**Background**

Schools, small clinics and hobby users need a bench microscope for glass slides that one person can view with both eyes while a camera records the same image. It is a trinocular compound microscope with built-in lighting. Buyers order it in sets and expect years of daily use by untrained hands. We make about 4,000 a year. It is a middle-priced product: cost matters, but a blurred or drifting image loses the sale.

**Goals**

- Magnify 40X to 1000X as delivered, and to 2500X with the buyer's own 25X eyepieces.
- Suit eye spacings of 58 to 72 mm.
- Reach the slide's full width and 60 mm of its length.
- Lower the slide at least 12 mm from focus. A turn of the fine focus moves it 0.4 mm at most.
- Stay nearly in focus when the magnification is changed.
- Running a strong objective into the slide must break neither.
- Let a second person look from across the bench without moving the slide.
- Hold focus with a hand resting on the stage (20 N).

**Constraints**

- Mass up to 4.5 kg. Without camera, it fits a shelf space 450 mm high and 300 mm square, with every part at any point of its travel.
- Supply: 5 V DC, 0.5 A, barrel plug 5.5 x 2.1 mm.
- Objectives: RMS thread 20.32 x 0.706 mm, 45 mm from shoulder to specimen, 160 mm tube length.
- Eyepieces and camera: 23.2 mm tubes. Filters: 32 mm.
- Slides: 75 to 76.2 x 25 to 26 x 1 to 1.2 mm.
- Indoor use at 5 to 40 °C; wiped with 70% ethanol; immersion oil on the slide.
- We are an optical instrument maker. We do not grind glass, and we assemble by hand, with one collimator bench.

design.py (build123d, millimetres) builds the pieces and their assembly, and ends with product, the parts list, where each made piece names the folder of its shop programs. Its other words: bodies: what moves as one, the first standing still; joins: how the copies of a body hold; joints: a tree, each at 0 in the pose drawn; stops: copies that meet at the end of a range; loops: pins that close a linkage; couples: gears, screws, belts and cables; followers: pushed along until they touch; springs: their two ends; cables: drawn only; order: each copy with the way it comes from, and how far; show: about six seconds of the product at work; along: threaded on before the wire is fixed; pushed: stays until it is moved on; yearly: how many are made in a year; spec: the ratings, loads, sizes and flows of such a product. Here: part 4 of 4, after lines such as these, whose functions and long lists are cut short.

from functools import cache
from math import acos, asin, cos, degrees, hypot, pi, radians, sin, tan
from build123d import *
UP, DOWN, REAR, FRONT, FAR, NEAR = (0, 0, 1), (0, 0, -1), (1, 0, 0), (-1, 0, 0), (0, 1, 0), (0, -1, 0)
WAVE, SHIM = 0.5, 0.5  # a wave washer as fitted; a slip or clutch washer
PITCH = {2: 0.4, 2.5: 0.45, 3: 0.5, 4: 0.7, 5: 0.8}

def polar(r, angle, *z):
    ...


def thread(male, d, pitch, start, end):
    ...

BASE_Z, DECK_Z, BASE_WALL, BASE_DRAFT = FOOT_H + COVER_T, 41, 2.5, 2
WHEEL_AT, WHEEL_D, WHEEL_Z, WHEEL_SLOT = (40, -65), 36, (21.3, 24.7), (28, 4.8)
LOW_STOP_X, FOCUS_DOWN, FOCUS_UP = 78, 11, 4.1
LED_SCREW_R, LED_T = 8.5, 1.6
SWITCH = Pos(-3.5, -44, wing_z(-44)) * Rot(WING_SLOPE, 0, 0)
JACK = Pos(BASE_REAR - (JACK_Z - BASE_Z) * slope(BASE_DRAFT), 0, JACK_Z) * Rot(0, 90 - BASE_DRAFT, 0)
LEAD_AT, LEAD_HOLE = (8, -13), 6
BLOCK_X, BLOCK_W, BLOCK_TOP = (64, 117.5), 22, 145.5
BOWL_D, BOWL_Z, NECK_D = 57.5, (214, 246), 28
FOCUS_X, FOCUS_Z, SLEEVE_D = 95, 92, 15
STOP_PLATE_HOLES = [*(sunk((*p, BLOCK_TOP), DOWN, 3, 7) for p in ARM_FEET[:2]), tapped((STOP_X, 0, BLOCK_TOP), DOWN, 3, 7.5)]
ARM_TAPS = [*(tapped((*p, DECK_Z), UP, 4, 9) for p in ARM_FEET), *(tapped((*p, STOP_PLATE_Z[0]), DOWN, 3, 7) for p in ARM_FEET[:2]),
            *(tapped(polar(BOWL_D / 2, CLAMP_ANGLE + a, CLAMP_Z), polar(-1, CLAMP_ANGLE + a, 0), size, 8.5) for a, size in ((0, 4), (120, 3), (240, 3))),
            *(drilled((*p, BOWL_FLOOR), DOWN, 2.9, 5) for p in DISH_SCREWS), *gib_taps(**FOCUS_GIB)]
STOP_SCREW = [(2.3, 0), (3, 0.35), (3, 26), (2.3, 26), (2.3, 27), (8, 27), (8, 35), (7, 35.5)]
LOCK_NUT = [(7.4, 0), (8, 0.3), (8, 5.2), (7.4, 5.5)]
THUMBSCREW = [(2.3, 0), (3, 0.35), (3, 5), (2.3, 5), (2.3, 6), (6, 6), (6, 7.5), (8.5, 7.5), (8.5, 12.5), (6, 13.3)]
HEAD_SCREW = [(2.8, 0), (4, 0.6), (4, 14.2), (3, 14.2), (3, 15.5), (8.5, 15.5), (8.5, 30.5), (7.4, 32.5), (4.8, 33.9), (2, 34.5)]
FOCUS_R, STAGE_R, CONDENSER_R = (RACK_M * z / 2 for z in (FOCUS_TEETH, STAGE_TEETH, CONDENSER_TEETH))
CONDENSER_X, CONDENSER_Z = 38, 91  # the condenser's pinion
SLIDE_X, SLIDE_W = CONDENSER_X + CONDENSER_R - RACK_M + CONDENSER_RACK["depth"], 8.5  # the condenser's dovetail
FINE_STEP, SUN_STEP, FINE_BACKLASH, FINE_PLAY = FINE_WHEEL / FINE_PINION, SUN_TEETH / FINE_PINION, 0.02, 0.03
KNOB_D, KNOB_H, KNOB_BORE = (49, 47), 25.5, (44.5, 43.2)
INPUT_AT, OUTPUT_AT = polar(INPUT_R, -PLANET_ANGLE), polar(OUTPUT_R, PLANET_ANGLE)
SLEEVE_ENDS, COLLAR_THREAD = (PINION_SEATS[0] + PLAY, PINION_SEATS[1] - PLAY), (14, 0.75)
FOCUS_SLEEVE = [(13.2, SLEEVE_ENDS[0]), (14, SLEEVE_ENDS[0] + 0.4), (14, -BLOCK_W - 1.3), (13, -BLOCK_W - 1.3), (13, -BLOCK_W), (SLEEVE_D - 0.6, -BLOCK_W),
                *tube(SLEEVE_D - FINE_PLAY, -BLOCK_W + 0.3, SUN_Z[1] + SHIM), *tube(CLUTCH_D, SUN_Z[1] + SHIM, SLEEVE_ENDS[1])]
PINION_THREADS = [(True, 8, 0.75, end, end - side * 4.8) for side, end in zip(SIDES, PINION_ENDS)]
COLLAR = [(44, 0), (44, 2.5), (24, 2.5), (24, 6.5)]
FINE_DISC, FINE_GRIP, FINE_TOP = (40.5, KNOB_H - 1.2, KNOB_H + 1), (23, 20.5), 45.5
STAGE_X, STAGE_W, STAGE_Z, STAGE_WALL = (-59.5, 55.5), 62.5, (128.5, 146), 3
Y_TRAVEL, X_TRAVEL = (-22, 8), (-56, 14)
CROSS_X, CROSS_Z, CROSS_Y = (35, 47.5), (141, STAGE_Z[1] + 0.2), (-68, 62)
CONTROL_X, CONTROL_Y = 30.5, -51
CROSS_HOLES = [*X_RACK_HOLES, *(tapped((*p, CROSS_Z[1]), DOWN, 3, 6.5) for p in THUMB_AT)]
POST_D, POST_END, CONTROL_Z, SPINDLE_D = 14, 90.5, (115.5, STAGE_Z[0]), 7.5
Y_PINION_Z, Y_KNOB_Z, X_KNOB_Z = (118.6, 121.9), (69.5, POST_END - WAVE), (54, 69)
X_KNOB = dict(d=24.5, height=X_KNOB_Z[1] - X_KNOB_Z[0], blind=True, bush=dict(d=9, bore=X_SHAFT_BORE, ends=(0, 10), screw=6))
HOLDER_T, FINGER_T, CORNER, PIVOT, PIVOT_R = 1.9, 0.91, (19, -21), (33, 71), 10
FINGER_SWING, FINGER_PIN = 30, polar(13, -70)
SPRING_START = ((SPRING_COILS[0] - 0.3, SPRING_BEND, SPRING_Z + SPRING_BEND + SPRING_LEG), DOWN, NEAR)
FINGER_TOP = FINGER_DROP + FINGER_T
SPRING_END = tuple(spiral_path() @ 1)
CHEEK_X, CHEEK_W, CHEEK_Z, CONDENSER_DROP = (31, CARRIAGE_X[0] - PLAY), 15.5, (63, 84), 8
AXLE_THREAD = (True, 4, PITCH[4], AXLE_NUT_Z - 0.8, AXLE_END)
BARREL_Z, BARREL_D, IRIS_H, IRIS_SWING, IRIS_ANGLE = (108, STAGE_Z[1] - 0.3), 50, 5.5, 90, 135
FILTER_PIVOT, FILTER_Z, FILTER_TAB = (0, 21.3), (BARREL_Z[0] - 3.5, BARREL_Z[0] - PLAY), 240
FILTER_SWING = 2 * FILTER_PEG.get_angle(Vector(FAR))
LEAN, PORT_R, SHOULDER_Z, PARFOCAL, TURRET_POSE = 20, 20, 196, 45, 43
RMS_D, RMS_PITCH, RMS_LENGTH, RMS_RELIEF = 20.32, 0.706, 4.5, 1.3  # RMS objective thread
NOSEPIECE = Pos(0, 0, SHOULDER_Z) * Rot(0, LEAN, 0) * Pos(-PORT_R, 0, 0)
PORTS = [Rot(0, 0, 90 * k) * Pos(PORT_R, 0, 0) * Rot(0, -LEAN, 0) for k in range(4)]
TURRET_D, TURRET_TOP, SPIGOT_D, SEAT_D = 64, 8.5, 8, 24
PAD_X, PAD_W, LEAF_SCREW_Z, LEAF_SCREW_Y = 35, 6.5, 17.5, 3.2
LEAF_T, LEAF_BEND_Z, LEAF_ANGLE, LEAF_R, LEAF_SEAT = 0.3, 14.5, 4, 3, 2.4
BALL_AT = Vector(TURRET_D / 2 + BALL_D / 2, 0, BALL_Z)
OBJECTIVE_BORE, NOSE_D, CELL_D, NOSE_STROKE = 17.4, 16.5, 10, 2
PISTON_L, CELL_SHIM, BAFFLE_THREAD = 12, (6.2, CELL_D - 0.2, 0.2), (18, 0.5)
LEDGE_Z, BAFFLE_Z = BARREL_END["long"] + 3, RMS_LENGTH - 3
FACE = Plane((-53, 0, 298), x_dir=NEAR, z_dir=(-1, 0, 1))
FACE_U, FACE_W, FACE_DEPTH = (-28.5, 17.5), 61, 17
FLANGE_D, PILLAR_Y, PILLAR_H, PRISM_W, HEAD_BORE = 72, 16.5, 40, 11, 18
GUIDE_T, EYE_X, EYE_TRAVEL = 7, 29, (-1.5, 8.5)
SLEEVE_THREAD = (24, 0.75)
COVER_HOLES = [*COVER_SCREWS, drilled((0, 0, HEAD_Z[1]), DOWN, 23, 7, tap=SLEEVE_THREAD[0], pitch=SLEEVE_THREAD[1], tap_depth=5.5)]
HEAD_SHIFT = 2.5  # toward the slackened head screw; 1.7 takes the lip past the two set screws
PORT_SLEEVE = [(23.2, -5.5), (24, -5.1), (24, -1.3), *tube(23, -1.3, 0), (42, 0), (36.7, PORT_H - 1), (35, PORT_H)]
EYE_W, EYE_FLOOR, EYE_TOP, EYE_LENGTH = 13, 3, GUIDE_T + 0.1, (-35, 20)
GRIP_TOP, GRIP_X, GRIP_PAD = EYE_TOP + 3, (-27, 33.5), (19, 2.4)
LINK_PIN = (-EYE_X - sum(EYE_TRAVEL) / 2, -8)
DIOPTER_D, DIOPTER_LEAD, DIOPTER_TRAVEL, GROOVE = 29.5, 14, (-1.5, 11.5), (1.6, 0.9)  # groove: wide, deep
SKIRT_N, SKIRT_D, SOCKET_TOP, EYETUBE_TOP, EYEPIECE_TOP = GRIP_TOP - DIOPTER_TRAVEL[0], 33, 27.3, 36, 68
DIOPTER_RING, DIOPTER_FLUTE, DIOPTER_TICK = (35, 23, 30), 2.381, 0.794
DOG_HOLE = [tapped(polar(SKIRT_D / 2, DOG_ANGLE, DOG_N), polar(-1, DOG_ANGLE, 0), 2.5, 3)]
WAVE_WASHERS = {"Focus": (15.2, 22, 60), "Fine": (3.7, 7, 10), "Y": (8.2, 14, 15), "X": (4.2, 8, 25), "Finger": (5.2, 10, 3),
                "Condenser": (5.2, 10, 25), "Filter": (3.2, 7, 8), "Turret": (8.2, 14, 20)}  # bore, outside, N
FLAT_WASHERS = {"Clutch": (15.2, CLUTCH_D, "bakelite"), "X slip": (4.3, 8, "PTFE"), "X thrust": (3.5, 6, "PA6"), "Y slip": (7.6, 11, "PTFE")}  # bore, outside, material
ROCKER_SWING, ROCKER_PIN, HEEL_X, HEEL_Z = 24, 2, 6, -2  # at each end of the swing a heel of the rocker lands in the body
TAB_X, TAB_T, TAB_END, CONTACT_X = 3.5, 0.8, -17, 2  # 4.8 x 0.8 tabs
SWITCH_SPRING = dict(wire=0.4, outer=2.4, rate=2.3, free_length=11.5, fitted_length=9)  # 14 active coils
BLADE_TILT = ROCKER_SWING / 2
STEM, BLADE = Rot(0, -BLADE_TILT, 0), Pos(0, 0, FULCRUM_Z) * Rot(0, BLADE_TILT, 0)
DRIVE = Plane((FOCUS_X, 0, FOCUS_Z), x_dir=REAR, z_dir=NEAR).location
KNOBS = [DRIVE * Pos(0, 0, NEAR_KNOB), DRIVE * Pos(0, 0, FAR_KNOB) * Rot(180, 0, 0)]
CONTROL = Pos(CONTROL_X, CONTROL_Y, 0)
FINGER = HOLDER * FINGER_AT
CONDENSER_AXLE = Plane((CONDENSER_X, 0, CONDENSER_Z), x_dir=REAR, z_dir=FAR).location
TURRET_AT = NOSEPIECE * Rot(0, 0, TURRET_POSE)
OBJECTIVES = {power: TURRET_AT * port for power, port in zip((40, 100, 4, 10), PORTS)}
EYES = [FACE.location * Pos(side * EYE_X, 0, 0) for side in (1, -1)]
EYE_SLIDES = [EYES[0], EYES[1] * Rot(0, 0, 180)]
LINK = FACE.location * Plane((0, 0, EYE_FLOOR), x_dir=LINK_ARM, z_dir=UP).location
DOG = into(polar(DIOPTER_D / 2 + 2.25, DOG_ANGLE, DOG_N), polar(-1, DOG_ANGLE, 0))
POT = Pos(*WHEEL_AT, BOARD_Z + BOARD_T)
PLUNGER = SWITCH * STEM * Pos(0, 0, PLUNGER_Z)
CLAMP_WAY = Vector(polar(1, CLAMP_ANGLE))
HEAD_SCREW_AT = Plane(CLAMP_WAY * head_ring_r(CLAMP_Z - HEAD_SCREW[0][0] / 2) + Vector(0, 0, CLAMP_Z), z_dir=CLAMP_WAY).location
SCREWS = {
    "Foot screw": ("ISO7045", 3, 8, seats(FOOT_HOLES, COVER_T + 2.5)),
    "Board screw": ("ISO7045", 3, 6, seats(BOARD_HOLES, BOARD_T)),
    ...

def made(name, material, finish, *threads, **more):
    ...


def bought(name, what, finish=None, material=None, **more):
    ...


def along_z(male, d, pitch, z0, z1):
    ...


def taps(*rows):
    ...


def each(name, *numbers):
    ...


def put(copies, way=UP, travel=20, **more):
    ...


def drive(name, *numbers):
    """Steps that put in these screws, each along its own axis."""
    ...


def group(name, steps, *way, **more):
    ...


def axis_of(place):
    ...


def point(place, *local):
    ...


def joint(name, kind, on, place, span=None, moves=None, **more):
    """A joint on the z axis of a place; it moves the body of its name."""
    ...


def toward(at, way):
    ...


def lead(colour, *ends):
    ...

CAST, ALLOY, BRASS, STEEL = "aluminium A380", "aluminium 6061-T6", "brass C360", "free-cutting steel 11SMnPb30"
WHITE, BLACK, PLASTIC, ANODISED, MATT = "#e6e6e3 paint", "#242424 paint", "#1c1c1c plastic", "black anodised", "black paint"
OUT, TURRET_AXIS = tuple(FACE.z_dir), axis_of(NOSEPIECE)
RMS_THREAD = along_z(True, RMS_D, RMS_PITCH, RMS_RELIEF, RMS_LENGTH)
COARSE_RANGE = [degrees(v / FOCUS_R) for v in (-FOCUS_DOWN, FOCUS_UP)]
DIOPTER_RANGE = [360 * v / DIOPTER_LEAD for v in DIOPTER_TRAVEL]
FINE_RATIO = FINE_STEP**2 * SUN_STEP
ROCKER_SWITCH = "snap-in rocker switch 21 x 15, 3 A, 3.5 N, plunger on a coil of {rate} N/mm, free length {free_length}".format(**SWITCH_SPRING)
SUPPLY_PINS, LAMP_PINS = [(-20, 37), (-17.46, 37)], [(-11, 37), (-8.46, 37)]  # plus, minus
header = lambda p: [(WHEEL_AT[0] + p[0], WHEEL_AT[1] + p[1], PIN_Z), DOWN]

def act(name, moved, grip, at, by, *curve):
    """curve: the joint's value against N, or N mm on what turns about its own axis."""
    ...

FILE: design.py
def carrier_steps(n, way):
    return [*group(f"carrier {n}", [put(f"Gear carrier-{n}"), *[put("Output pinion-1", FAR)] * (n == 1)], way), put(f"Knob nut-{n}", way, 25)]


def bushed(knob, bush, way, *going):
    return group(knob, [put(knob), put(bush, way, 30)], *going)


def objective_steps(power, *steps):
    return group(f"{power}X objective", list(steps), -Vector(axis_of(OBJECTIVES[power])), 30)


def down_barrel(power, copy, travel=50):
    return put(copy, axis_of(OBJECTIVES[power]), travel)


def sprung_steps(power, n):
    return objective_steps(power, put(f"Long barrel-{n + 1}"), *group(f"{power}X nose", [put(f"Sprung nose-{n}"), down_barrel(power, f"Cell shim-{n + 1}"), down_barrel(power, f"Lens cell {power}X-1")], axis_of(OBJECTIVES[power]), 55),
                           down_barrel(power, f"Nose spring-{n}"), down_barrel(power, f"Baffle-{n}"))


product = {
    "name": "Trinocular compound microscope",
    "yearly": 4000,
    "pieces": dict([
        made("Base", CAST, WHITE),
        made("Bottom cover", "steel DC01", BLACK),
        made("Dimmer board", "FR4", "green plastic"),
        made("Thumbwheel", "ABS", PLASTIC),
        made("Lamp housing", "ABS", PLASTIC),
        made("Arm", CAST, WHITE, *taps(ARM_TAPS[5])),
        made("Stop plate", ALLOY, WHITE, *taps(*STOP_PLATE_HOLES)),
        made("Stop screw", BRASS, "nickel", along_z(True, 3, PITCH[3], 0, STOP_SCREW[2][1])),
        made("Lock nut", BRASS, "nickel", along_z(False, 3, PITCH[3], 0, LOCK_NUT[-1][1])),
        made("Carriage", ALLOY, ANODISED),
        made("Focus rack", BRASS, "brass"),
        *(made(f"{name} gib", BRASS, "brass") for name in ("Focus", "Y", "Eye")),
        made("X gib", BRASS, BLACK),
        made("Focus sleeve", BRASS, "brass", along_z(True, *COLLAR_THREAD, SLEEVE_ENDS[0], FOCUS_SLEEVE[2][1])),
        made("Focus pinion", STEEL, "blackened steel", *(along_z(*row) for row in PINION_THREADS)),
        made("Sun gear", BRASS, "brass"),
        made("Tension collar", ALLOY, ANODISED, along_z(False, *COLLAR_THREAD, 0, COLLAR[-1][1])),
        made("Coarse knob", "ABS", PLASTIC),
        made("Gear carrier", "zinc", "zinc"),
        made("Output pinion", STEEL, "steel"),
        made("Output gear", "acetal (POM)", "white plastic"),
        made("Input gear", "PA6", "white plastic"),
        made("Gear plate", "brass C260", "brass"),
        made("Fine pinion", BRASS, "brass"),
        made("Fine shaft", STEEL, "steel"),
        made("Fine knob", "ABS", PLASTIC),
        *(made(f"{name} bush", BRASS, "brass") for name in ("Fine", "Y", "X")),
        made("Lower plate", CAST, BLACK),
        made("Y rack", BRASS, "nickel"),
        made("Stage", CAST, BLACK),
        made("Cross slide", ALLOY, ANODISED, *taps(*CROSS_HOLES[2:])),
        made("X rack", BRASS, "nickel"),
        made("Control post", "zinc", BLACK),
        made("Y spindle", BRASS, "brass"),
        made("X shaft", STEEL, "steel"),
        made("X pinion", BRASS, "brass"),
        made("Y knob", "ABS", PLASTIC),
        made("X knob", "ABS", PLASTIC),
        made("Slide holder", "stainless steel 420", "stainless steel"),
        made("Thumbscrew", BRASS, "chrome", along_z(True, 3, PITCH[3], 0, THUMBSCREW[2][1])),
        made("Finger", "stainless steel 304", "stainless steel"),
        made("Finger spring", "stainless spring steel 301", "stainless steel", flexible=True),
        made("Spring cap", BRASS, "chrome"),
        made("Condenser rack", BRASS, "brass"),
        made("Condenser holder", CAST, BLACK),
        made("Condenser pinion", STEEL, "nickel", along_z(*AXLE_THREAD)),
        made("Condenser knob", "ABS", PLASTIC),
        made("Tension nut", BRASS, "nickel", along_z(False, 4, PITCH[4], 0, 3)),
        made("Condenser barrel", ALLOY, ANODISED),
        made("Filter ring", "ABS", PLASTIC),
        made("Dish", CAST, BLACK),
        made("Turret", BRASS, "chrome", *(thread(False, RMS_D, RMS_PITCH, point(port, 0, 0, 0), point(port, 0, 0, 10)) for port in PORTS)),
        made("Detent leaf", "stainless spring steel 301", "stainless steel", flexible=True),
        made("Short barrel", BRASS, "chrome", RMS_THREAD),
        made("Long barrel", BRASS, "chrome", RMS_THREAD, along_z(False, *BAFFLE_THREAD, BAFFLE_Z, RMS_LENGTH)),
        made("Fixed nose", BRASS, "chrome", inside=MATT),
        made("Sprung nose", BRASS, "chrome", inside=MATT),
        made("Nose spring", "spring steel", "blackened steel"),
        made("Baffle", ALLOY, ANODISED, along_z(True, *BAFFLE_THREAD, BAFFLE_Z, RMS_LENGTH)),
        made("Head screw", BRASS, "chrome", along_z(True, 4, PITCH[4], 0, HEAD_SCREW[2][1])),
        made("Dovetail ring", ALLOY, WHITE, inside=MATT),
        made("Head housing", CAST, WHITE, inside=MATT),
        made("Head cover", CAST, WHITE, *taps(*COVER_HOLES), inside=MATT),
        made("Port sleeve", ALLOY, WHITE, along_z(True, *SLEEVE_THREAD, PORT_SLEEVE[0][1], PORT_SLEEVE[2][1]), inside=MATT),
        made("Camera tube", BRASS, "chrome", inside=MATT),
        made("Guide plate", ALLOY, ANODISED),
        made("Eye slide", BRASS, "brass", inside=MATT),
        made("Eye link", "brass C260", "brass"),
        made("Gib spring", "spring steel", "blackened steel"),
        made("Near grip", "ABS", PLASTIC),
        made("Far grip", "ABS", PLASTIC),
        made("Strap", "steel DC01", BLACK),
        made("Eye socket", BRASS, "brass", inside=MATT),
        made("Eyetube", ALLOY, ANODISED, *taps(*DOG_HOLE)),
        made("Eyepiece", ALLOY, ANODISED),
        made("Field stop", ALLOY, ANODISED),
        bought("Foot", "screw-on rubber foot 11 x 6", "black rubber", "rubber"),
        *(bought(name, ROCKER_SWITCH, PLASTIC, "PA6") for name in ("Switch", "Rocker")),
        *(bought(name, ROCKER_SWITCH, "silver", "brass") for name in ("Plunger", "Contact blade", "Common terminal", "Contact terminal")),
        bought("Plunger spring", ROCKER_SWITCH, "steel", "spring steel"),
        bought("Grommet", "rubber grommet 4 x 6, for a wall of 2.5", "black rubber", "rubber"),
        bought("Jack", "JACK 5.5x2.1"),
        bought("Jack nut", "ISO4035 M8x1"),
        *(bought(name, "potentiometer 9 mm 1k, D shaft", PLASTIC, "PA6") for name in ("Potentiometer", "Potentiometer shaft")),
        bought("LED", "white LED 1 W 3.2 V on a 20 mm aluminium star", "white paint", grams=2),
        *(bought(name, what, "clear", "glass") for name, what in {
            "Collector lens": "frosted collector lens 34", "Lower condenser lens": "Abbe condenser lower lens 23", "Upper condenser lens": "Abbe condenser front lens 13, NA 1.25",
            "Lens cell 4X": "achromat lens cell 4X 0.10", "Lens cell 10X": "achromat lens cell 10X 0.25", "Lens cell 40X": "achromat lens cell 40X 0.65",
            "Lens cell 100X": "achromat lens cell 100X 1.25 oil", "Tube lens": "1X compensating lens group 18 x 8, for a 160 mm tube", "Port lens": "relay lens 19 x 4",
            "Inclining prism": "45 degree Schmidt prism with camera beam splitter", "Splitter prism": "binocular beam splitter prism",
            "Side prism": "right-angle prism 20", "Eyepiece lens": "widefield eyepiece lens group 10X"}.items()),
        *(bought(name, "iris diaphragm 35 x 5, aperture 2 to 23, with lever", "blackened steel", grams=grams) for name, grams in (("Iris", 10), ("Iris lever", 2))),
        *(bought(f"{name} spring washer", f"light wave washer {bore} x {d}, {newtons} N at {WAVE} mm", "blackened steel", "spring steel") for name, (bore, d, newtons) in WAVE_WASHERS.items()),
        *(bought(f"{name} washer", f"{material} washer {bore} x {d} x {SHIM}", "#b9a98a plastic", material) for name, (bore, d, material) in FLAT_WASHERS.items()),
        bought("Knob nut", "ISO4035 M8x0.75"),
        bought("Pivot washer", "DIN9021 M4 large washer", "zinc steel", "steel"),
        *(bought(f"{name} pin", "ISO2338 2x4") for name in ("Finger", "Sleeve", "Link")),
        bought("Cell shim", "shim ring 6.2 x 9.8, from a set of 0.05 to 0.35", "brass", "brass"),
        bought("Diopter screw", "ISO4028 M2.5x3 dog point set screw", "stainless steel", "stainless steel 304", threads=[along_z(True, 2.5, PITCH[2.5], 0, -2.15)]),
        bought("Spacer", "round spacer 5 x 2.2 x 5", "brass", "brass"),
        bought("Pillar", "hex standoff M3 x 40 + 4, male and female", "brass", "brass", threads=[along_z(True, 3, PITCH[3], 0, -4), along_z(False, 3, PITCH[3], PILLAR_H, PILLAR_H - 10)]),
        bought("Detent ball", "stainless ball 3, grade 100", "stainless steel", "stainless steel 420"),
        *(bought(name, f"{standard} {'' if standard == 'TAPPING' else 'M'}{d}x{length}") for name, (standard, d, length, _) in SCREWS.items()),
    ]),
    "bodies": {
        "frame": ["Base-1", "Arm-1"],
        "switch": ["Rocker-1", "Plunger spring-1"],
        "plunger": ["Plunger-1"],
        "contact": ["Contact blade-1"],
        "dimmer": ["Thumbwheel-1", "Potentiometer shaft-1"],
        "sun": ["Sun gear-1"],
        "coarse": ["Focus pinion-1", *(copy for name in ("Gear carrier", "Coarse knob", "Knob nut", "Gear plate", "Fine spring washer") for copy in each(name, 1, 2)), *each("Plate screw")],
        "output gear": ["Output pinion-1", "Output gear-1"],
        "input gear": ["Input gear-1"],
        "fine": ["Fine pinion-1", "Fine shaft-1", *each("Fine knob", 1, 2), *each("Fine bush", 1, 2), *each("Fine set screw")],
        "focus": ["Carriage-1", "Focus rack-1", "Condenser rack-1", "Lower plate-1", "Y rack-1", *each("Focus rack screw"), *each("Condenser rack screw"), *each("Stage screw"), "Y stop screw-1", *each("Y rack screw")],
        "stage y": ["Stage-1", "Control post-1", "X stop screw-1", "Y spring washer-1", "Y slip washer-1", *each("Post screw"), "Y gib-1", *each("Y gib screw"), "X gib-1", *each("X gib screw")],
        "y knob": ["Y spindle-1", "Y knob-1", "Y bush-1", "Knob set screw-1"],
        "x knob": ["X shaft-1", "X pinion-1", "X knob-1", "X bush-1", "X spring washer-1", "X slip washer-1", "X thrust washer-1", "Knob set screw-2"],
        "stage x": ["Cross slide-1", "X rack-1", *each("X rack screw"), "Slide holder-1", *each("Thumbscrew", 1, 2), "Finger pin-1", "Spacer-1", "Spring cap-1", "Cap screw-1", "Finger spring-1", "Finger spring washer-1"],
        "finger": ["Finger-1"],
        "condenser": ["Condenser holder-1", "Condenser spring washer-1", "Condenser stop screw-1", "Condenser set screw-1", "Condenser barrel-1", "Lower condenser lens-1", "Upper condenser lens-1",
                      "Iris-1", "Filter spring washer-1", "Filter screw-1"],
        "condenser knob": ["Condenser pinion-1", "Condenser knob-1", "Tension nut-1"],
        "iris": ["Iris lever-1"],
        "filter": ["Filter ring-1"],
        "turret": ["Turret-1", "Short barrel-1", "Lens cell 4X-1", *each("Long barrel", 1, 2, 3), "Fixed nose-1", "Cell shim-1", "Lens cell 10X-1", *each("Nose spring", 1, 2), *each("Baffle", 1, 2)],
        "detent": ["Detent ball-1"],
        "40X nose": ["Sprung nose-1", "Cell shim-2", "Lens cell 40X-1"],
        "100X nose": ["Sprung nose-2", "Cell shim-3", "Lens cell 100X-1"],
        "head screw": ["Head screw-1"],
        "head": ["Head housing-1", "Dovetail ring-1", "Tube lens-1", "Inclining prism-1", *each("Pillar", 1, 2), "Head cover-1", "Port sleeve-1", "Port lens-1", "Camera tube-1", "Guide plate-1", "Splitter prism-1", "Strap-1",
                 "Link pin-1", "Eye gib-1", *each("Gib spring", 1, 2, 3, 4), *(copy for name in ("Ring", "Cover", "Port set", "Guide", "Short guide", "Spring", "Strap") for copy in each(f"{name} screw"))],
        "eye link": ["Eye link-1"],
        **{f"{side} slide": [f"Eye slide-{n}", f"Link pin-{n + 1}", f"Side prism-{n}", f"{side.title()} grip-1", f"Eye socket-{n}", f"Eye stop screw-{n}", *each("Socket screw", 2 * n - 1, 2 * n), *more]
           for n, side, more in ((1, "near", []), (2, "far", ["Grip screw-1"]))},
        **{f"{side} diopter": [f"Eyetube-{n}", f"Diopter screw-{n}"] for n, side in ((1, "near"), (2, "far"))},
        **{f"{side} eyepiece": [f"Eyepiece-{n}", f"Eyepiece lens-{n}", f"Field stop-{n}"] for n, side in ((1, "near"), (2, "far"))},
    },
    "joins": [  # the filter screw, the gib and bowl set screws and the knob nuts are set with thread lock, and guides and gears run in grease
        ["Switch-1", "Base-1", "snap"], ["Potentiometer-1", "Dimmer board-1", "solder"], ["Thumbwheel-1", "Potentiometer shaft-1", "press"],
        *([a, b, "press"] for a, b in (
            ("Sleeve pin-1", "Focus sleeve-1"), ("Output gear-1", "Output pinion-1"), ("Fine pinion-1", "Fine shaft-1"), ("X pinion-1", "X shaft-1"), ("Finger pin-1", "Slide holder-1"),
            ("Fine bush-1", "Fine knob-1"), ("Fine bush-2", "Fine knob-2"), ("Y bush-1", "Y knob-1"), ("X bush-1", "X knob-1"),
            ("Link pin-1", "Guide plate-1"), ("Link pin-2", "Eye slide-1"), ("Link pin-3", "Eye slide-2"))),
        ["Detent ball-1", "Detent leaf-1", "solder"],
        *([a, b, "glue"] for a, b in (
            ("Collector lens-1", "Lamp housing-1"), ("Lower condenser lens-1", "Condenser barrel-1"), ("Upper condenser lens-1", "Condenser barrel-1"), ("Iris-1", "Condenser barrel-1"),
            ("Lens cell 4X-1", "Short barrel-1"), ("Fixed nose-1", "Long barrel-1"), ("Lens cell 10X-1", "Fixed nose-1"), ("Lens cell 40X-1", "Sprung nose-1"), ("Lens cell 100X-1", "Sprung nose-2"),
            ("Inclining prism-1", "Head housing-1"), ("Splitter prism-1", "Guide plate-1"), ("Side prism-1", "Eye slide-1"), ("Side prism-2", "Eye slide-2"), ("Port lens-1", "Port sleeve-1"),
            ("Tube lens-1", "Dovetail ring-1"), ("Field stop-1", "Eyepiece-1"), ("Field stop-2", "Eyepiece-2"), ("Eyepiece lens-1", "Eyepiece-1"), ("Eyepiece lens-2", "Eyepiece-2"))),
    ],
    "joints": [
        joint("switch", "hinge", "frame", SWITCH * Rot(-90, 0, 0), [0, ROCKER_SWING], holds_by=["Plunger-1", "Contact blade-1"]),
        joint("contact", "hinge", "frame", SWITCH * BLADE * Rot(90, 0, 0), [0, 2 * BLADE_TILT], holds_by=["Plunger-1", "Contact blade-1"]),
        joint("plunger", "slide", "switch", PLUNGER, [0, 0.8]),
        joint("dimmer", "hinge", "frame", POT, [-135, 135], holds_by=["Potentiometer shaft-1", "Potentiometer-1"]),
        joint("coarse", "hinge", "frame", toward(DRIVE.position, FAR), COARSE_RANGE, holds_by=["Clutch washer-1", "Sun gear-1"]),
        joint("sun", "hinge", "coarse", toward(DRIVE.position, FAR)),
        joint("output gear", "hinge", "coarse", toward(point(KNOBS[0], *OUTPUT_AT, 10), FAR)),
        joint("input gear", "hinge", "coarse", toward(point(KNOBS[0], *INPUT_AT, 10), FAR)),
        joint("fine", "hinge", "coarse", toward(DRIVE.position, FAR), holds_by=["Fine spring washer-1", "Fine bush-1"]),
        joint("focus", "slide", "frame", Pos(BLOCK_X[0], 0, FOCUS_Z), [-FOCUS_DOWN, FOCUS_UP]),
        joint("stage y", "slide", "focus", toward((0, 0, STAGE_Z[0]), REAR), Y_TRAVEL),
        joint("y knob", "hinge", "stage y", CONTROL * Pos(0, 0, POST_END), [degrees(v / STAGE_R) for v in Y_TRAVEL], holds_by=["Y spring washer-1", "Y bush-1"]),
        joint("stage x", "slide", "stage y", toward((sum(CROSS_X) / 2, 0, CROSS_Z[0]), FAR), X_TRAVEL),
        joint("x knob", "hinge", "stage y", CONTROL * Pos(0, 0, POST_END), [degrees(v / STAGE_R) for v in X_TRAVEL], holds_by=["X thrust washer-1", "Stage-1"]),
        joint("finger", "hinge", "stage x", toward(point(FINGER, 0, 0, 2), DOWN), [0, FINGER_SWING]),
        joint("condenser", "slide", "focus", Pos(SLIDE_X, 0, CONDENSER_Z), [-CONDENSER_DROP, 0]),
        joint("condenser knob", "hinge", "condenser", CONDENSER_AXLE, [-degrees(CONDENSER_DROP / CONDENSER_R), 0], holds_by=["Condenser spring washer-1", "Condenser knob-1"]),
        joint("iris", "hinge", "condenser", Pos(0, 0, BARREL_Z[0]), [0, IRIS_SWING], holds_by=["Iris lever-1", "Iris-1"]),
        joint("filter", "hinge", "condenser", toward((*FILTER_PIVOT, FILTER_Z[0]), DOWN), [0, FILTER_SWING], holds_by=["Filter spring washer-1", "Filter ring-1"]),
        joint("turret", "hinge", "frame", NOSEPIECE, holds_by=["Detent ball-1", "Turret-1"]),
        joint("detent", "hinge", "frame", toward(point(NOSEPIECE, PAD_X, 0, LEAF_BEND_Z), FAR), [-1, 4], flexes="Detent leaf-1"),
        *(joint(f"{power}X nose", "slide", "turret", OBJECTIVES[power] * Pos(0, 0, LEDGE_Z), [0, NOSE_STROKE]) for power in (40, 100)),
        joint("head screw", "screw", "frame", HEAD_SCREW_AT, [0, 4320], pitch=PITCH[4], comes_out=True),
        joint("head", "hinge", "frame", Pos(0, 0, BOWL_Z[1]), after={"head screw": 180}, holds_by=["Head screw-1", "Dovetail ring-1"]),
        *(step for n, side, way in ((1, "near", NEAR), (2, "far", FAR)) for step in (
            joint(f"{side} slide", "slide", "head", toward(point(EYES[n - 1], 0, 0, EYE_FLOOR), way), EYE_TRAVEL, holds_by=["Eye gib-1", f"Eye slide-{n}"]),
            joint(f"{side} diopter", "screw", f"{side} slide", EYES[n - 1] * Pos(0, 0, SKIRT_N), DIOPTER_RANGE, pitch=DIOPTER_LEAD),
            joint(f"{side} eyepiece", "slide", f"{side} diopter", EYES[n - 1] * Pos(0, 0, EYETUBE_TOP), [0, 25], loose=True))),
        joint("eye link", "hinge", "head", LINK),
    ],
    "loops": [{"between": ["eye link", f"{side} slide"], "type": "slot", "at": point(slide, *LINK_PIN, EYE_FLOOR + 1), "axis": OUT, "along": tuple(Plane(LINK).x_dir)} for side, slide in zip(("near", "far"), EYE_SLIDES)],

    "couples": [
        {"follows": "input gear", "drive": "fine", "ratio": -1 / FINE_STEP, "between": ["Input gear-1", "Fine pinion-1"]},
        {"follows": "output gear", "drive": "input gear", "ratio": -1 / FINE_STEP, "between": ["Output gear-1", "Input gear-1"]},
        {"follows": "sun", "drive": "output gear", "ratio": -1 / SUN_STEP, "between": ["Sun gear-1", "Output pinion-1"]},  # on the carrier, which therefore turns while the clutch holds the sun
        {"follows": "focus", "drive": "coarse", "ratio": radians(FOCUS_R), "between": ["Focus rack-1", "Focus pinion-1"]},
        {"follows": "stage y", "drive": "y knob", "ratio": radians(STAGE_R), "between": ["Y rack-1", "Y spindle-1"]},
        {"follows": "stage x", "drive": "x knob", "ratio": radians(STAGE_R), "between": ["X rack-1", "X pinion-1"]},
        {"follows": "condenser", "drive": "condenser knob", "ratio": radians(CONDENSER_R), "between": ["Condenser rack-1", "Condenser pinion-1"]},
    ],
    "stops": [{"joint": name, "at": at, "between": pair} for name, at, *pair in (
        *(("switch", at, "Rocker-1", "Switch-1") for at in (0, ROCKER_SWING)), ("contact", 0, "Contact blade-1", "Common terminal-1"), ("contact", 2 * BLADE_TILT, "Contact blade-1", "Contact terminal-1"),
        ("focus", -FOCUS_DOWN, "Carriage-1", "Base-1"), ("focus", FOCUS_UP, "Carriage-1", "Stop screw-1"),
        *(("stage y", at, "Stage-1", "Y stop screw-1") for at in Y_TRAVEL), *(("stage x", at, "Cross slide-1", "X stop screw-1") for at in X_TRAVEL),
        *(("finger", at, "Finger-1", "Finger pin-1") for at in (0, FINGER_SWING)), *(("iris", at, "Iris lever-1", "Condenser barrel-1") for at in (0, IRIS_SWING)),
        ("condenser", 0, "Condenser holder-1", "Lower plate-1"), ("condenser", -CONDENSER_DROP, "Condenser stop screw-1", "Condenser rack screw-2"),
        *((f"{power}X nose", at, f"Sprung nose-{n}", other) for n, power in ((1, 40), (2, 100)) for at, other in ((0, f"Long barrel-{n + 1}"), (NOSE_STROKE, f"Baffle-{n}"))),
        *(("filter", at, "Filter ring-1", "Condenser barrel-1") for at in (0, FILTER_SWING)),
        *((f"{side} diopter", at, *pair) for n, side in ((1, "near"), (2, "far"))
          for at, pair in zip(DIOPTER_RANGE, ((f"Eyetube-{n}", f"{side.title()} grip-1"), (f"Diopter screw-{n}", f"Eye socket-{n}")))),
        *((f"{side} slide", at, f"Eye stop screw-{n}", "Guide plate-1") for n, side in ((1, "near"), (2, "far")) for at in EYE_TRAVEL))],
    "followers": [{"joint": "detent", "between": ["Detent ball-1", "Turret-1"], "toward": 1},
                  {"joint": "contact", "between": ["Contact blade-1", "Rocker-1"], "pushed": True}, {"joint": "plunger", "between": ["Plunger-1", "Contact blade-1"], "toward": -1}],
    "springs": [
        {"copy": "Plunger spring-1", "from": ["switch", point(PLUNGER, 0, 0, SWITCH_SPRING["fitted_length"])], "to": ["plunger", point(PLUNGER, 0, 0, 0)]},
        {"copy": "Detent leaf-1", "from": ["frame", point(NOSEPIECE, PAD_X, 0, LEAF_SCREW_Z)], "to": ["detent", point(NOSEPIECE, *BALL_AT)]},
        {"copy": "Finger spring-1", "from": ["stage x", point(FINGER, *SPRING_START[0])], "to": ["finger", point(FINGER, *SPRING_END)]},
        *({"copy": f"Nose spring-{n}", "from": ["turret", point(OBJECTIVES[power], 0, 0, BAFFLE_Z)], "to": [f"{power}X nose", point(OBJECTIVES[power], 0, 0, LEDGE_Z + PISTON_L)]} for n, power in ((1, 40), (2, 100))),
    ],
    "cables": [
        lead("red", [point(JACK, 0, -1.5, -13), FRONT], [(85, -8, 27), FRONT], [(20, -14, 24), FRONT], [(-7, -30, 12), NEAR], [point(SWITCH, -TAB_X, 0, TAB_END), UP]),
        lead("red", [point(SWITCH, TAB_X, 0, TAB_END), DOWN], [(6, -34, 15), FAR], [(13, -28, 25), REAR], header(SUPPLY_PINS[0])),
        lead("black", [point(JACK, 0, 1.5, -13), FRONT], [(85, -4, 30), FRONT], [(34, -24, 28), FRONT], header(SUPPLY_PINS[1])),
        *(lead(colour, [(4 - 2 * k, -7 - k, DECK_Z + LED_T), UP], [(LEAD_AT[0] + 1 - 2 * k, LEAD_AT[1] + 0.5 - k, DECK_Z + 2), DOWN], [(LEAD_AT[0] + 1 - 2 * k, LEAD_AT[1] + 0.5 - k, DECK_Z - 5), DOWN], [(16, -19 - 2 * k, 31), (1, -0.5, 0)], header(LAMP_PINS[k])) for k, colour in enumerate(("red", "black"))),
    ],
    "order": [
        put("Base-1"), put("Grommet-1"), put("LED-1"), *drive("LED screw"), put("Lamp housing-1"), *drive("Lamp screw"), put("Collector lens-1"),
        put(["Switch-1", "Rocker-1", "Plunger-1", "Plunger spring-1", "Contact blade-1", "Common terminal-1", "Contact terminal-1"], axis_of(SWITCH), 25),
        *group("stand", [
            put("Arm-1"), *group("clutch", [put("Focus sleeve-1"), *(put(copy, FAR, 60) for copy in ("Clutch washer-2", "Sun gear-1", "Clutch washer-1")), put("Sleeve pin-1", REAR, 6)], NEAR, 60),
            put("Focus spring washer-1", FAR), put("Tension collar-1", FAR), put("Focus pinion-1", NEAR, 70),
            *group("carriage", [put("Carriage-1"), put("Focus rack-1", REAR), *drive("Focus rack screw"), put("Condenser rack-1", FRONT), *drive("Condenser rack screw")], path=[(-1.5, 1, 0), (0, 0, -90)]),
            put("Focus gib-1", DOWN, 95), *drive("Focus gib screw"), *carrier_steps(1, NEAR), *carrier_steps(2, FAR),
            put("Output gear-1", NEAR), put("Input gear-1", NEAR), *group("fine spindle", [put("Fine shaft-1"), put("Fine pinion-1", NEAR)], NEAR, 120),
            *(step for n, way in ((1, NEAR), (2, FAR)) for step in (put(f"Gear plate-{n}", way, 25), put(f"Coarse knob-{n}", way, 45), put(f"Fine spring washer-{n}", way, 25))), *drive("Plate screw"),
            *bushed("Fine knob-1", "Fine bush-1", FAR, NEAR, 25), *bushed("Fine knob-2", "Fine bush-2", NEAR, FAR, 25), *drive("Fine set screw"),
            put("Stop plate-1", FRONT), *drive("Stop plate screw"), *group("rack stop", [put("Stop screw-1"), put("Lock nut-1", DOWN, 25)], UP, 20),
            put("Condenser holder-1", UP, 62), put("Condenser pinion-1", NEAR, 60), put("Condenser spring washer-1", FAR, 25), put("Condenser knob-1", FAR, 25), put("Tension nut-1", FAR), *drive("Condenser stop screw"),
            *group("nosepiece", [
                put("Dish-1"), *(put(copy, -Vector(TURRET_AXIS)) for copy in ("Turret-1", "Turret spring washer-1", "Pivot washer-1")), *drive("Pivot screw"),
                *group("detent", [put("Detent leaf-1"), put("Detent ball-1", -Plane(NOSEPIECE).x_dir, 5)], Plane(NOSEPIECE).x_dir, 10), *drive("Leaf screw"),
                *objective_steps(4, put("Short barrel-1"), down_barrel(4, "Lens cell 4X-1")),
                *objective_steps(10, put("Long barrel-1"), down_barrel(10, "Fixed nose-1"), down_barrel(10, "Cell shim-1"), down_barrel(10, "Lens cell 10X-1")), *sprung_steps(40, 1), *sprung_steps(100, 2)], path=[(0, 0, -15), (-90, 0, 0)]),
            *drive("Dish screw"), put("Lower plate-1", path=[(0, 0, 2), (0, -120, 0)]), *drive("Stage screw"), put("Stage-1", FRONT, 130), put("Y gib-1", REAR, 90), *drive("Y gib screw"),
            *group("cross slide", [put("Cross slide-1"), put("X rack-1", DOWN), *drive("X rack screw")], NEAR, 135), put("X gib-1", FAR, 130), *drive("X gib screw"), *drive("X stop screw"),
            *group("control", [put("Control post-1"), put("Y slip washer-1"), put("Y spindle-1", UP, 65), put("X slip washer-1"), put("X spring washer-1"), *group("x spindle", [put("X shaft-1"), put("X pinion-1"), put("X thrust washer-1")], UP, 90)], DOWN, 30),
            *drive("Post screw"), put("Y spring washer-1", DOWN, 40), *bushed("Y knob-1", "Y bush-1", DOWN, DOWN, 40), *bushed("X knob-1", "X bush-1", UP, DOWN), *drive("Knob set screw"),
            put("Y rack-1", path=[(0, 1.5, 0), (-130, 0, 0)]), *drive("Y rack screw"), *drive("Y stop screw"),
            *group("slide holder", [put("Slide holder-1"), put("Finger pin-1"), put("Spacer-1"), put("Finger spring washer-1"), put("Finger-1"), put("Finger spring-1"), put("Spring cap-1"), *drive("Cap screw")], UP, 3),
            put(each("Thumbscrew", 1, 2), UP, 10),
            *group("condenser", [put("Condenser barrel-1"), put("Lower condenser lens-1", DOWN, 30), put("Upper condenser lens-1"), put(["Iris-1", "Iris lever-1"], DOWN), put("Filter ring-1", DOWN),
                                 put("Filter spring washer-1", DOWN), *drive("Filter screw")], DOWN, 40), *drive("Condenser set screw")]),
        *drive("Arm screw"), put("Jack-1", axis_of(JACK)), put("Jack nut-1", -Vector(axis_of(JACK)), 15),
        *group("dimmer", [put("Dimmer board-1"), put(["Potentiometer-1", "Potentiometer shaft-1"]), put("Thumbwheel-1")], path=[(0, 6, 0), (0, 0, -30)]), *drive("Board screw"),
        put("Bottom cover-1", DOWN), put(each("Foot", 1, 2, 3, 4), DOWN), *drive("Foot screw"), *drive("Bowl set screw"),
        *group("head", [
            put("Head housing-1"), put("Dovetail ring-1", DOWN), *drive("Ring screw"), put("Tube lens-1", DOWN), put(each("Pillar", 1, 2), UP, 50), put("Inclining prism-1", path=[(0, 0, 5), (5, 0, 0), (0, 0, 60)]), put("Head cover-1", UP, 30), *drive("Cover screw"),
            *group("eye guide", [put("Guide plate-1"), put("Link pin-1", OUT), put("Eye link-1", OUT), put("Eye gib-1", NEAR, 120), put("Eye slide-1", NEAR, 70), put("Eye slide-2", FAR, 70), put(each("Link pin", 2, 3), OUT),
                                 put(each("Gib spring", 1, 2, 3, 4), -FACE.y_dir, 15), *drive("Spring screw"), put(["Splitter prism-1", *each("Side prism", 1, 2)], -Vector(OUT), 25)], OUT, 25),
            *drive("Guide screw"), *drive("Short guide screw"), put(["Near grip-1", "Far grip-1"], OUT), *drive("Eye stop screw"), *drive("Grip screw"), put(each("Eye socket", 1, 2), OUT), *drive("Socket screw"),
            put("Strap-1", OUT, 30), *drive("Strap screw"), put(each("Eyetube", 1, 2), OUT), put(each("Diopter screw", 1, 2), axis_of(FACE.location * DOG), 4),
            *group("camera port", [put("Port sleeve-1"), put("Port lens-1", UP, 50)]), put("Camera tube-1", UP, 45), *drive("Port set screw")], path=[tuple(CLAMP_WAY * (HEAD_SHIFT - 0.3)), (0, 0, 20)]),
        put("Head screw-1", CLAMP_WAY, 14),
        *(step for n in (1, 2) for step in group(f"eyepiece {n}", [put(f"Eyepiece-{n}"), put(f"Eyepiece lens-{n}", -Vector(OUT), 55), put(f"Field stop-{n}", -Vector(OUT))], OUT, 25)),
    ],
    "spec": {
        "mates": [["Turret-1", "RMS nosepiece"], ["Long barrel-1", "RMS objective"], ["Short barrel-1", "RMS objective"]],
        "wetted": ["Lens cell 100X-1"], "meets": ["ethanol"], "range_c": [5, 40], "volts": 5, "watts": 1.7, "grams": 3840,
        "loads": [{"on": "Stage-1", "newtons": 20, "way": DOWN, "at": (-30, 30, STAGE_Z[1])}],
        "work": [{"drive": "coarse", "by": "hand", "out": "focus", "travel": FOCUS_DOWN + FOCUS_UP, "newtons": 5},
                 {"drive": "x knob", "by": "finger", "out": "stage x", "travel": 70, "newtons": 1}, {"drive": "y knob", "by": "finger", "out": "stage y", "travel": 30, "newtons": 1}],
        "acts": [
            act("key press", "switch", "Rocker-1", point(SWITCH, 6, 0, 6), ["Plunger spring-1", ["Plunger-1", "Contact blade-1"]], (0, 3.4), (9, 2.7), (12, 1), (15, -0.5), (ROCKER_SWING, -1.3)),
            act("dim the lamp", "dimmer", "Thumbwheel-1", (WHEEL_AT[0], WHEEL_AT[1] - WHEEL_D / 2, sum(WHEEL_Z) / 2), ["grease"], (-135, 10), (-130, 8), (130, 8), (135, 25)),
            act("open the slide finger", "finger", "Finger-1", point(FINGER, 7, 25, FINGER_TOP), ["Finger spring-1", ["Finger spring washer-1", "Finger-1"]], (0, 1.7), (FINGER_SWING, 2.6)),
            {"act": "load the slide", "mate": "slide", "grip": "Slide holder-1", "at": (*CORNER, CROSS_Z[1]), "hold": "Finger-1", "by": ["Finger spring-1"], "from": 0, "to": 30,
             "curve": [(0, 0.02), (29, 0.02), (30, 0.9)], "source": "worked"},
            act("knob detent", "turret", "Turret-1", point(TURRET_AT, *polar(TURRET_D / 2, 225, 6)), [["Detent ball-1", "Turret-1"], ["Turret spring washer-1", "Turret-1"]],
                (-TURRET_POSE, 0), (1 - TURRET_POSE, 190), (3 - TURRET_POSE, 90), (87 - TURRET_POSE, 90), (89 - TURRET_POSE, -20), (90 - TURRET_POSE, 0)),
            act("move the stage", "x knob", "X knob-1", (CONTROL_X, CONTROL_Y - X_KNOB["d"] / 2, sum(X_KNOB_Z) / 2), [["X thrust washer-1", "Stage-1"], "grease"], (0, 35), (-10, 30), (-700, 30)),
            act("coarse focus", "coarse", "Coarse knob-1", point(KNOBS[0], 0, KNOB_D[1] / 2, 15), [["Clutch washer-1", "Sun gear-1"], "grease"], (-135, 245), (-130, 230), (50, 230)),
            act("fine focus", "fine", "Fine knob-1", point(KNOBS[0], 0, FINE_GRIP[1] / 2, 38), [["Fine spring washer-1", "Fine bush-1"], "grease"], (0, 10), (10, 8), (720, 8)),
            act("set the eye spacing", "near slide", "Near grip-1", point(EYES[0], 26, FACE_U[1], GRIP_TOP), [["Eye gib-1", "Eye slide-1"], "grease"], (EYE_TRAVEL[0], 9), (0, 8), (EYE_TRAVEL[1], 8)),
            act("set the diopter", "near diopter", "Eyetube-1", point(EYES[0], DIOPTER_RING[0] / 2, 0, 26), ["grease"], (0, 35), (10, 30), (DIOPTER_RANGE[1], 30)),
            act("set the iris", "iris", "Iris lever-1", polar(34, IRIS_ANGLE, BARREL_Z[0] + 1.4), ["grease"], (0, 1.2), (5, 1), (IRIS_SWING, 1)),
            act("change an eyepiece", "near eyepiece", "Eyepiece-1", point(EYES[0], 15, 0, 55), [["Eyepiece-1", "Eyetube-1"], "suction"], (0, 1.5), (19, 1), (21, 0.4), (25, 0.4)),
        ],
    },
    "show": [
        {"move": {"switch": ROCKER_SWING}, "seconds": 0.4}, {"light": True, "seconds": 0.3}, {"move": {"turret": -TURRET_POSE, "dimmer": 90}, "seconds": 0.8},
        {"move": {"finger": FINGER_SWING}, "seconds": 0.5}, {"move": {"finger": 0, "x knob": -260, "y knob": -60}, "seconds": 1.2},
        {"move": {"head": 0, "near slide": 3.5, "near diopter": 130, "far diopter": 130, "iris": 45}, "seconds": 0.9},
        {"move": {"coarse": -80}, "seconds": 0.6}, {"move": {"coarse": 40}, "seconds": 0.8}, {"move": {"fine": 840, "coarse": 40 + 840 / FINE_RATIO}, "seconds": 1.2},
    ],
}
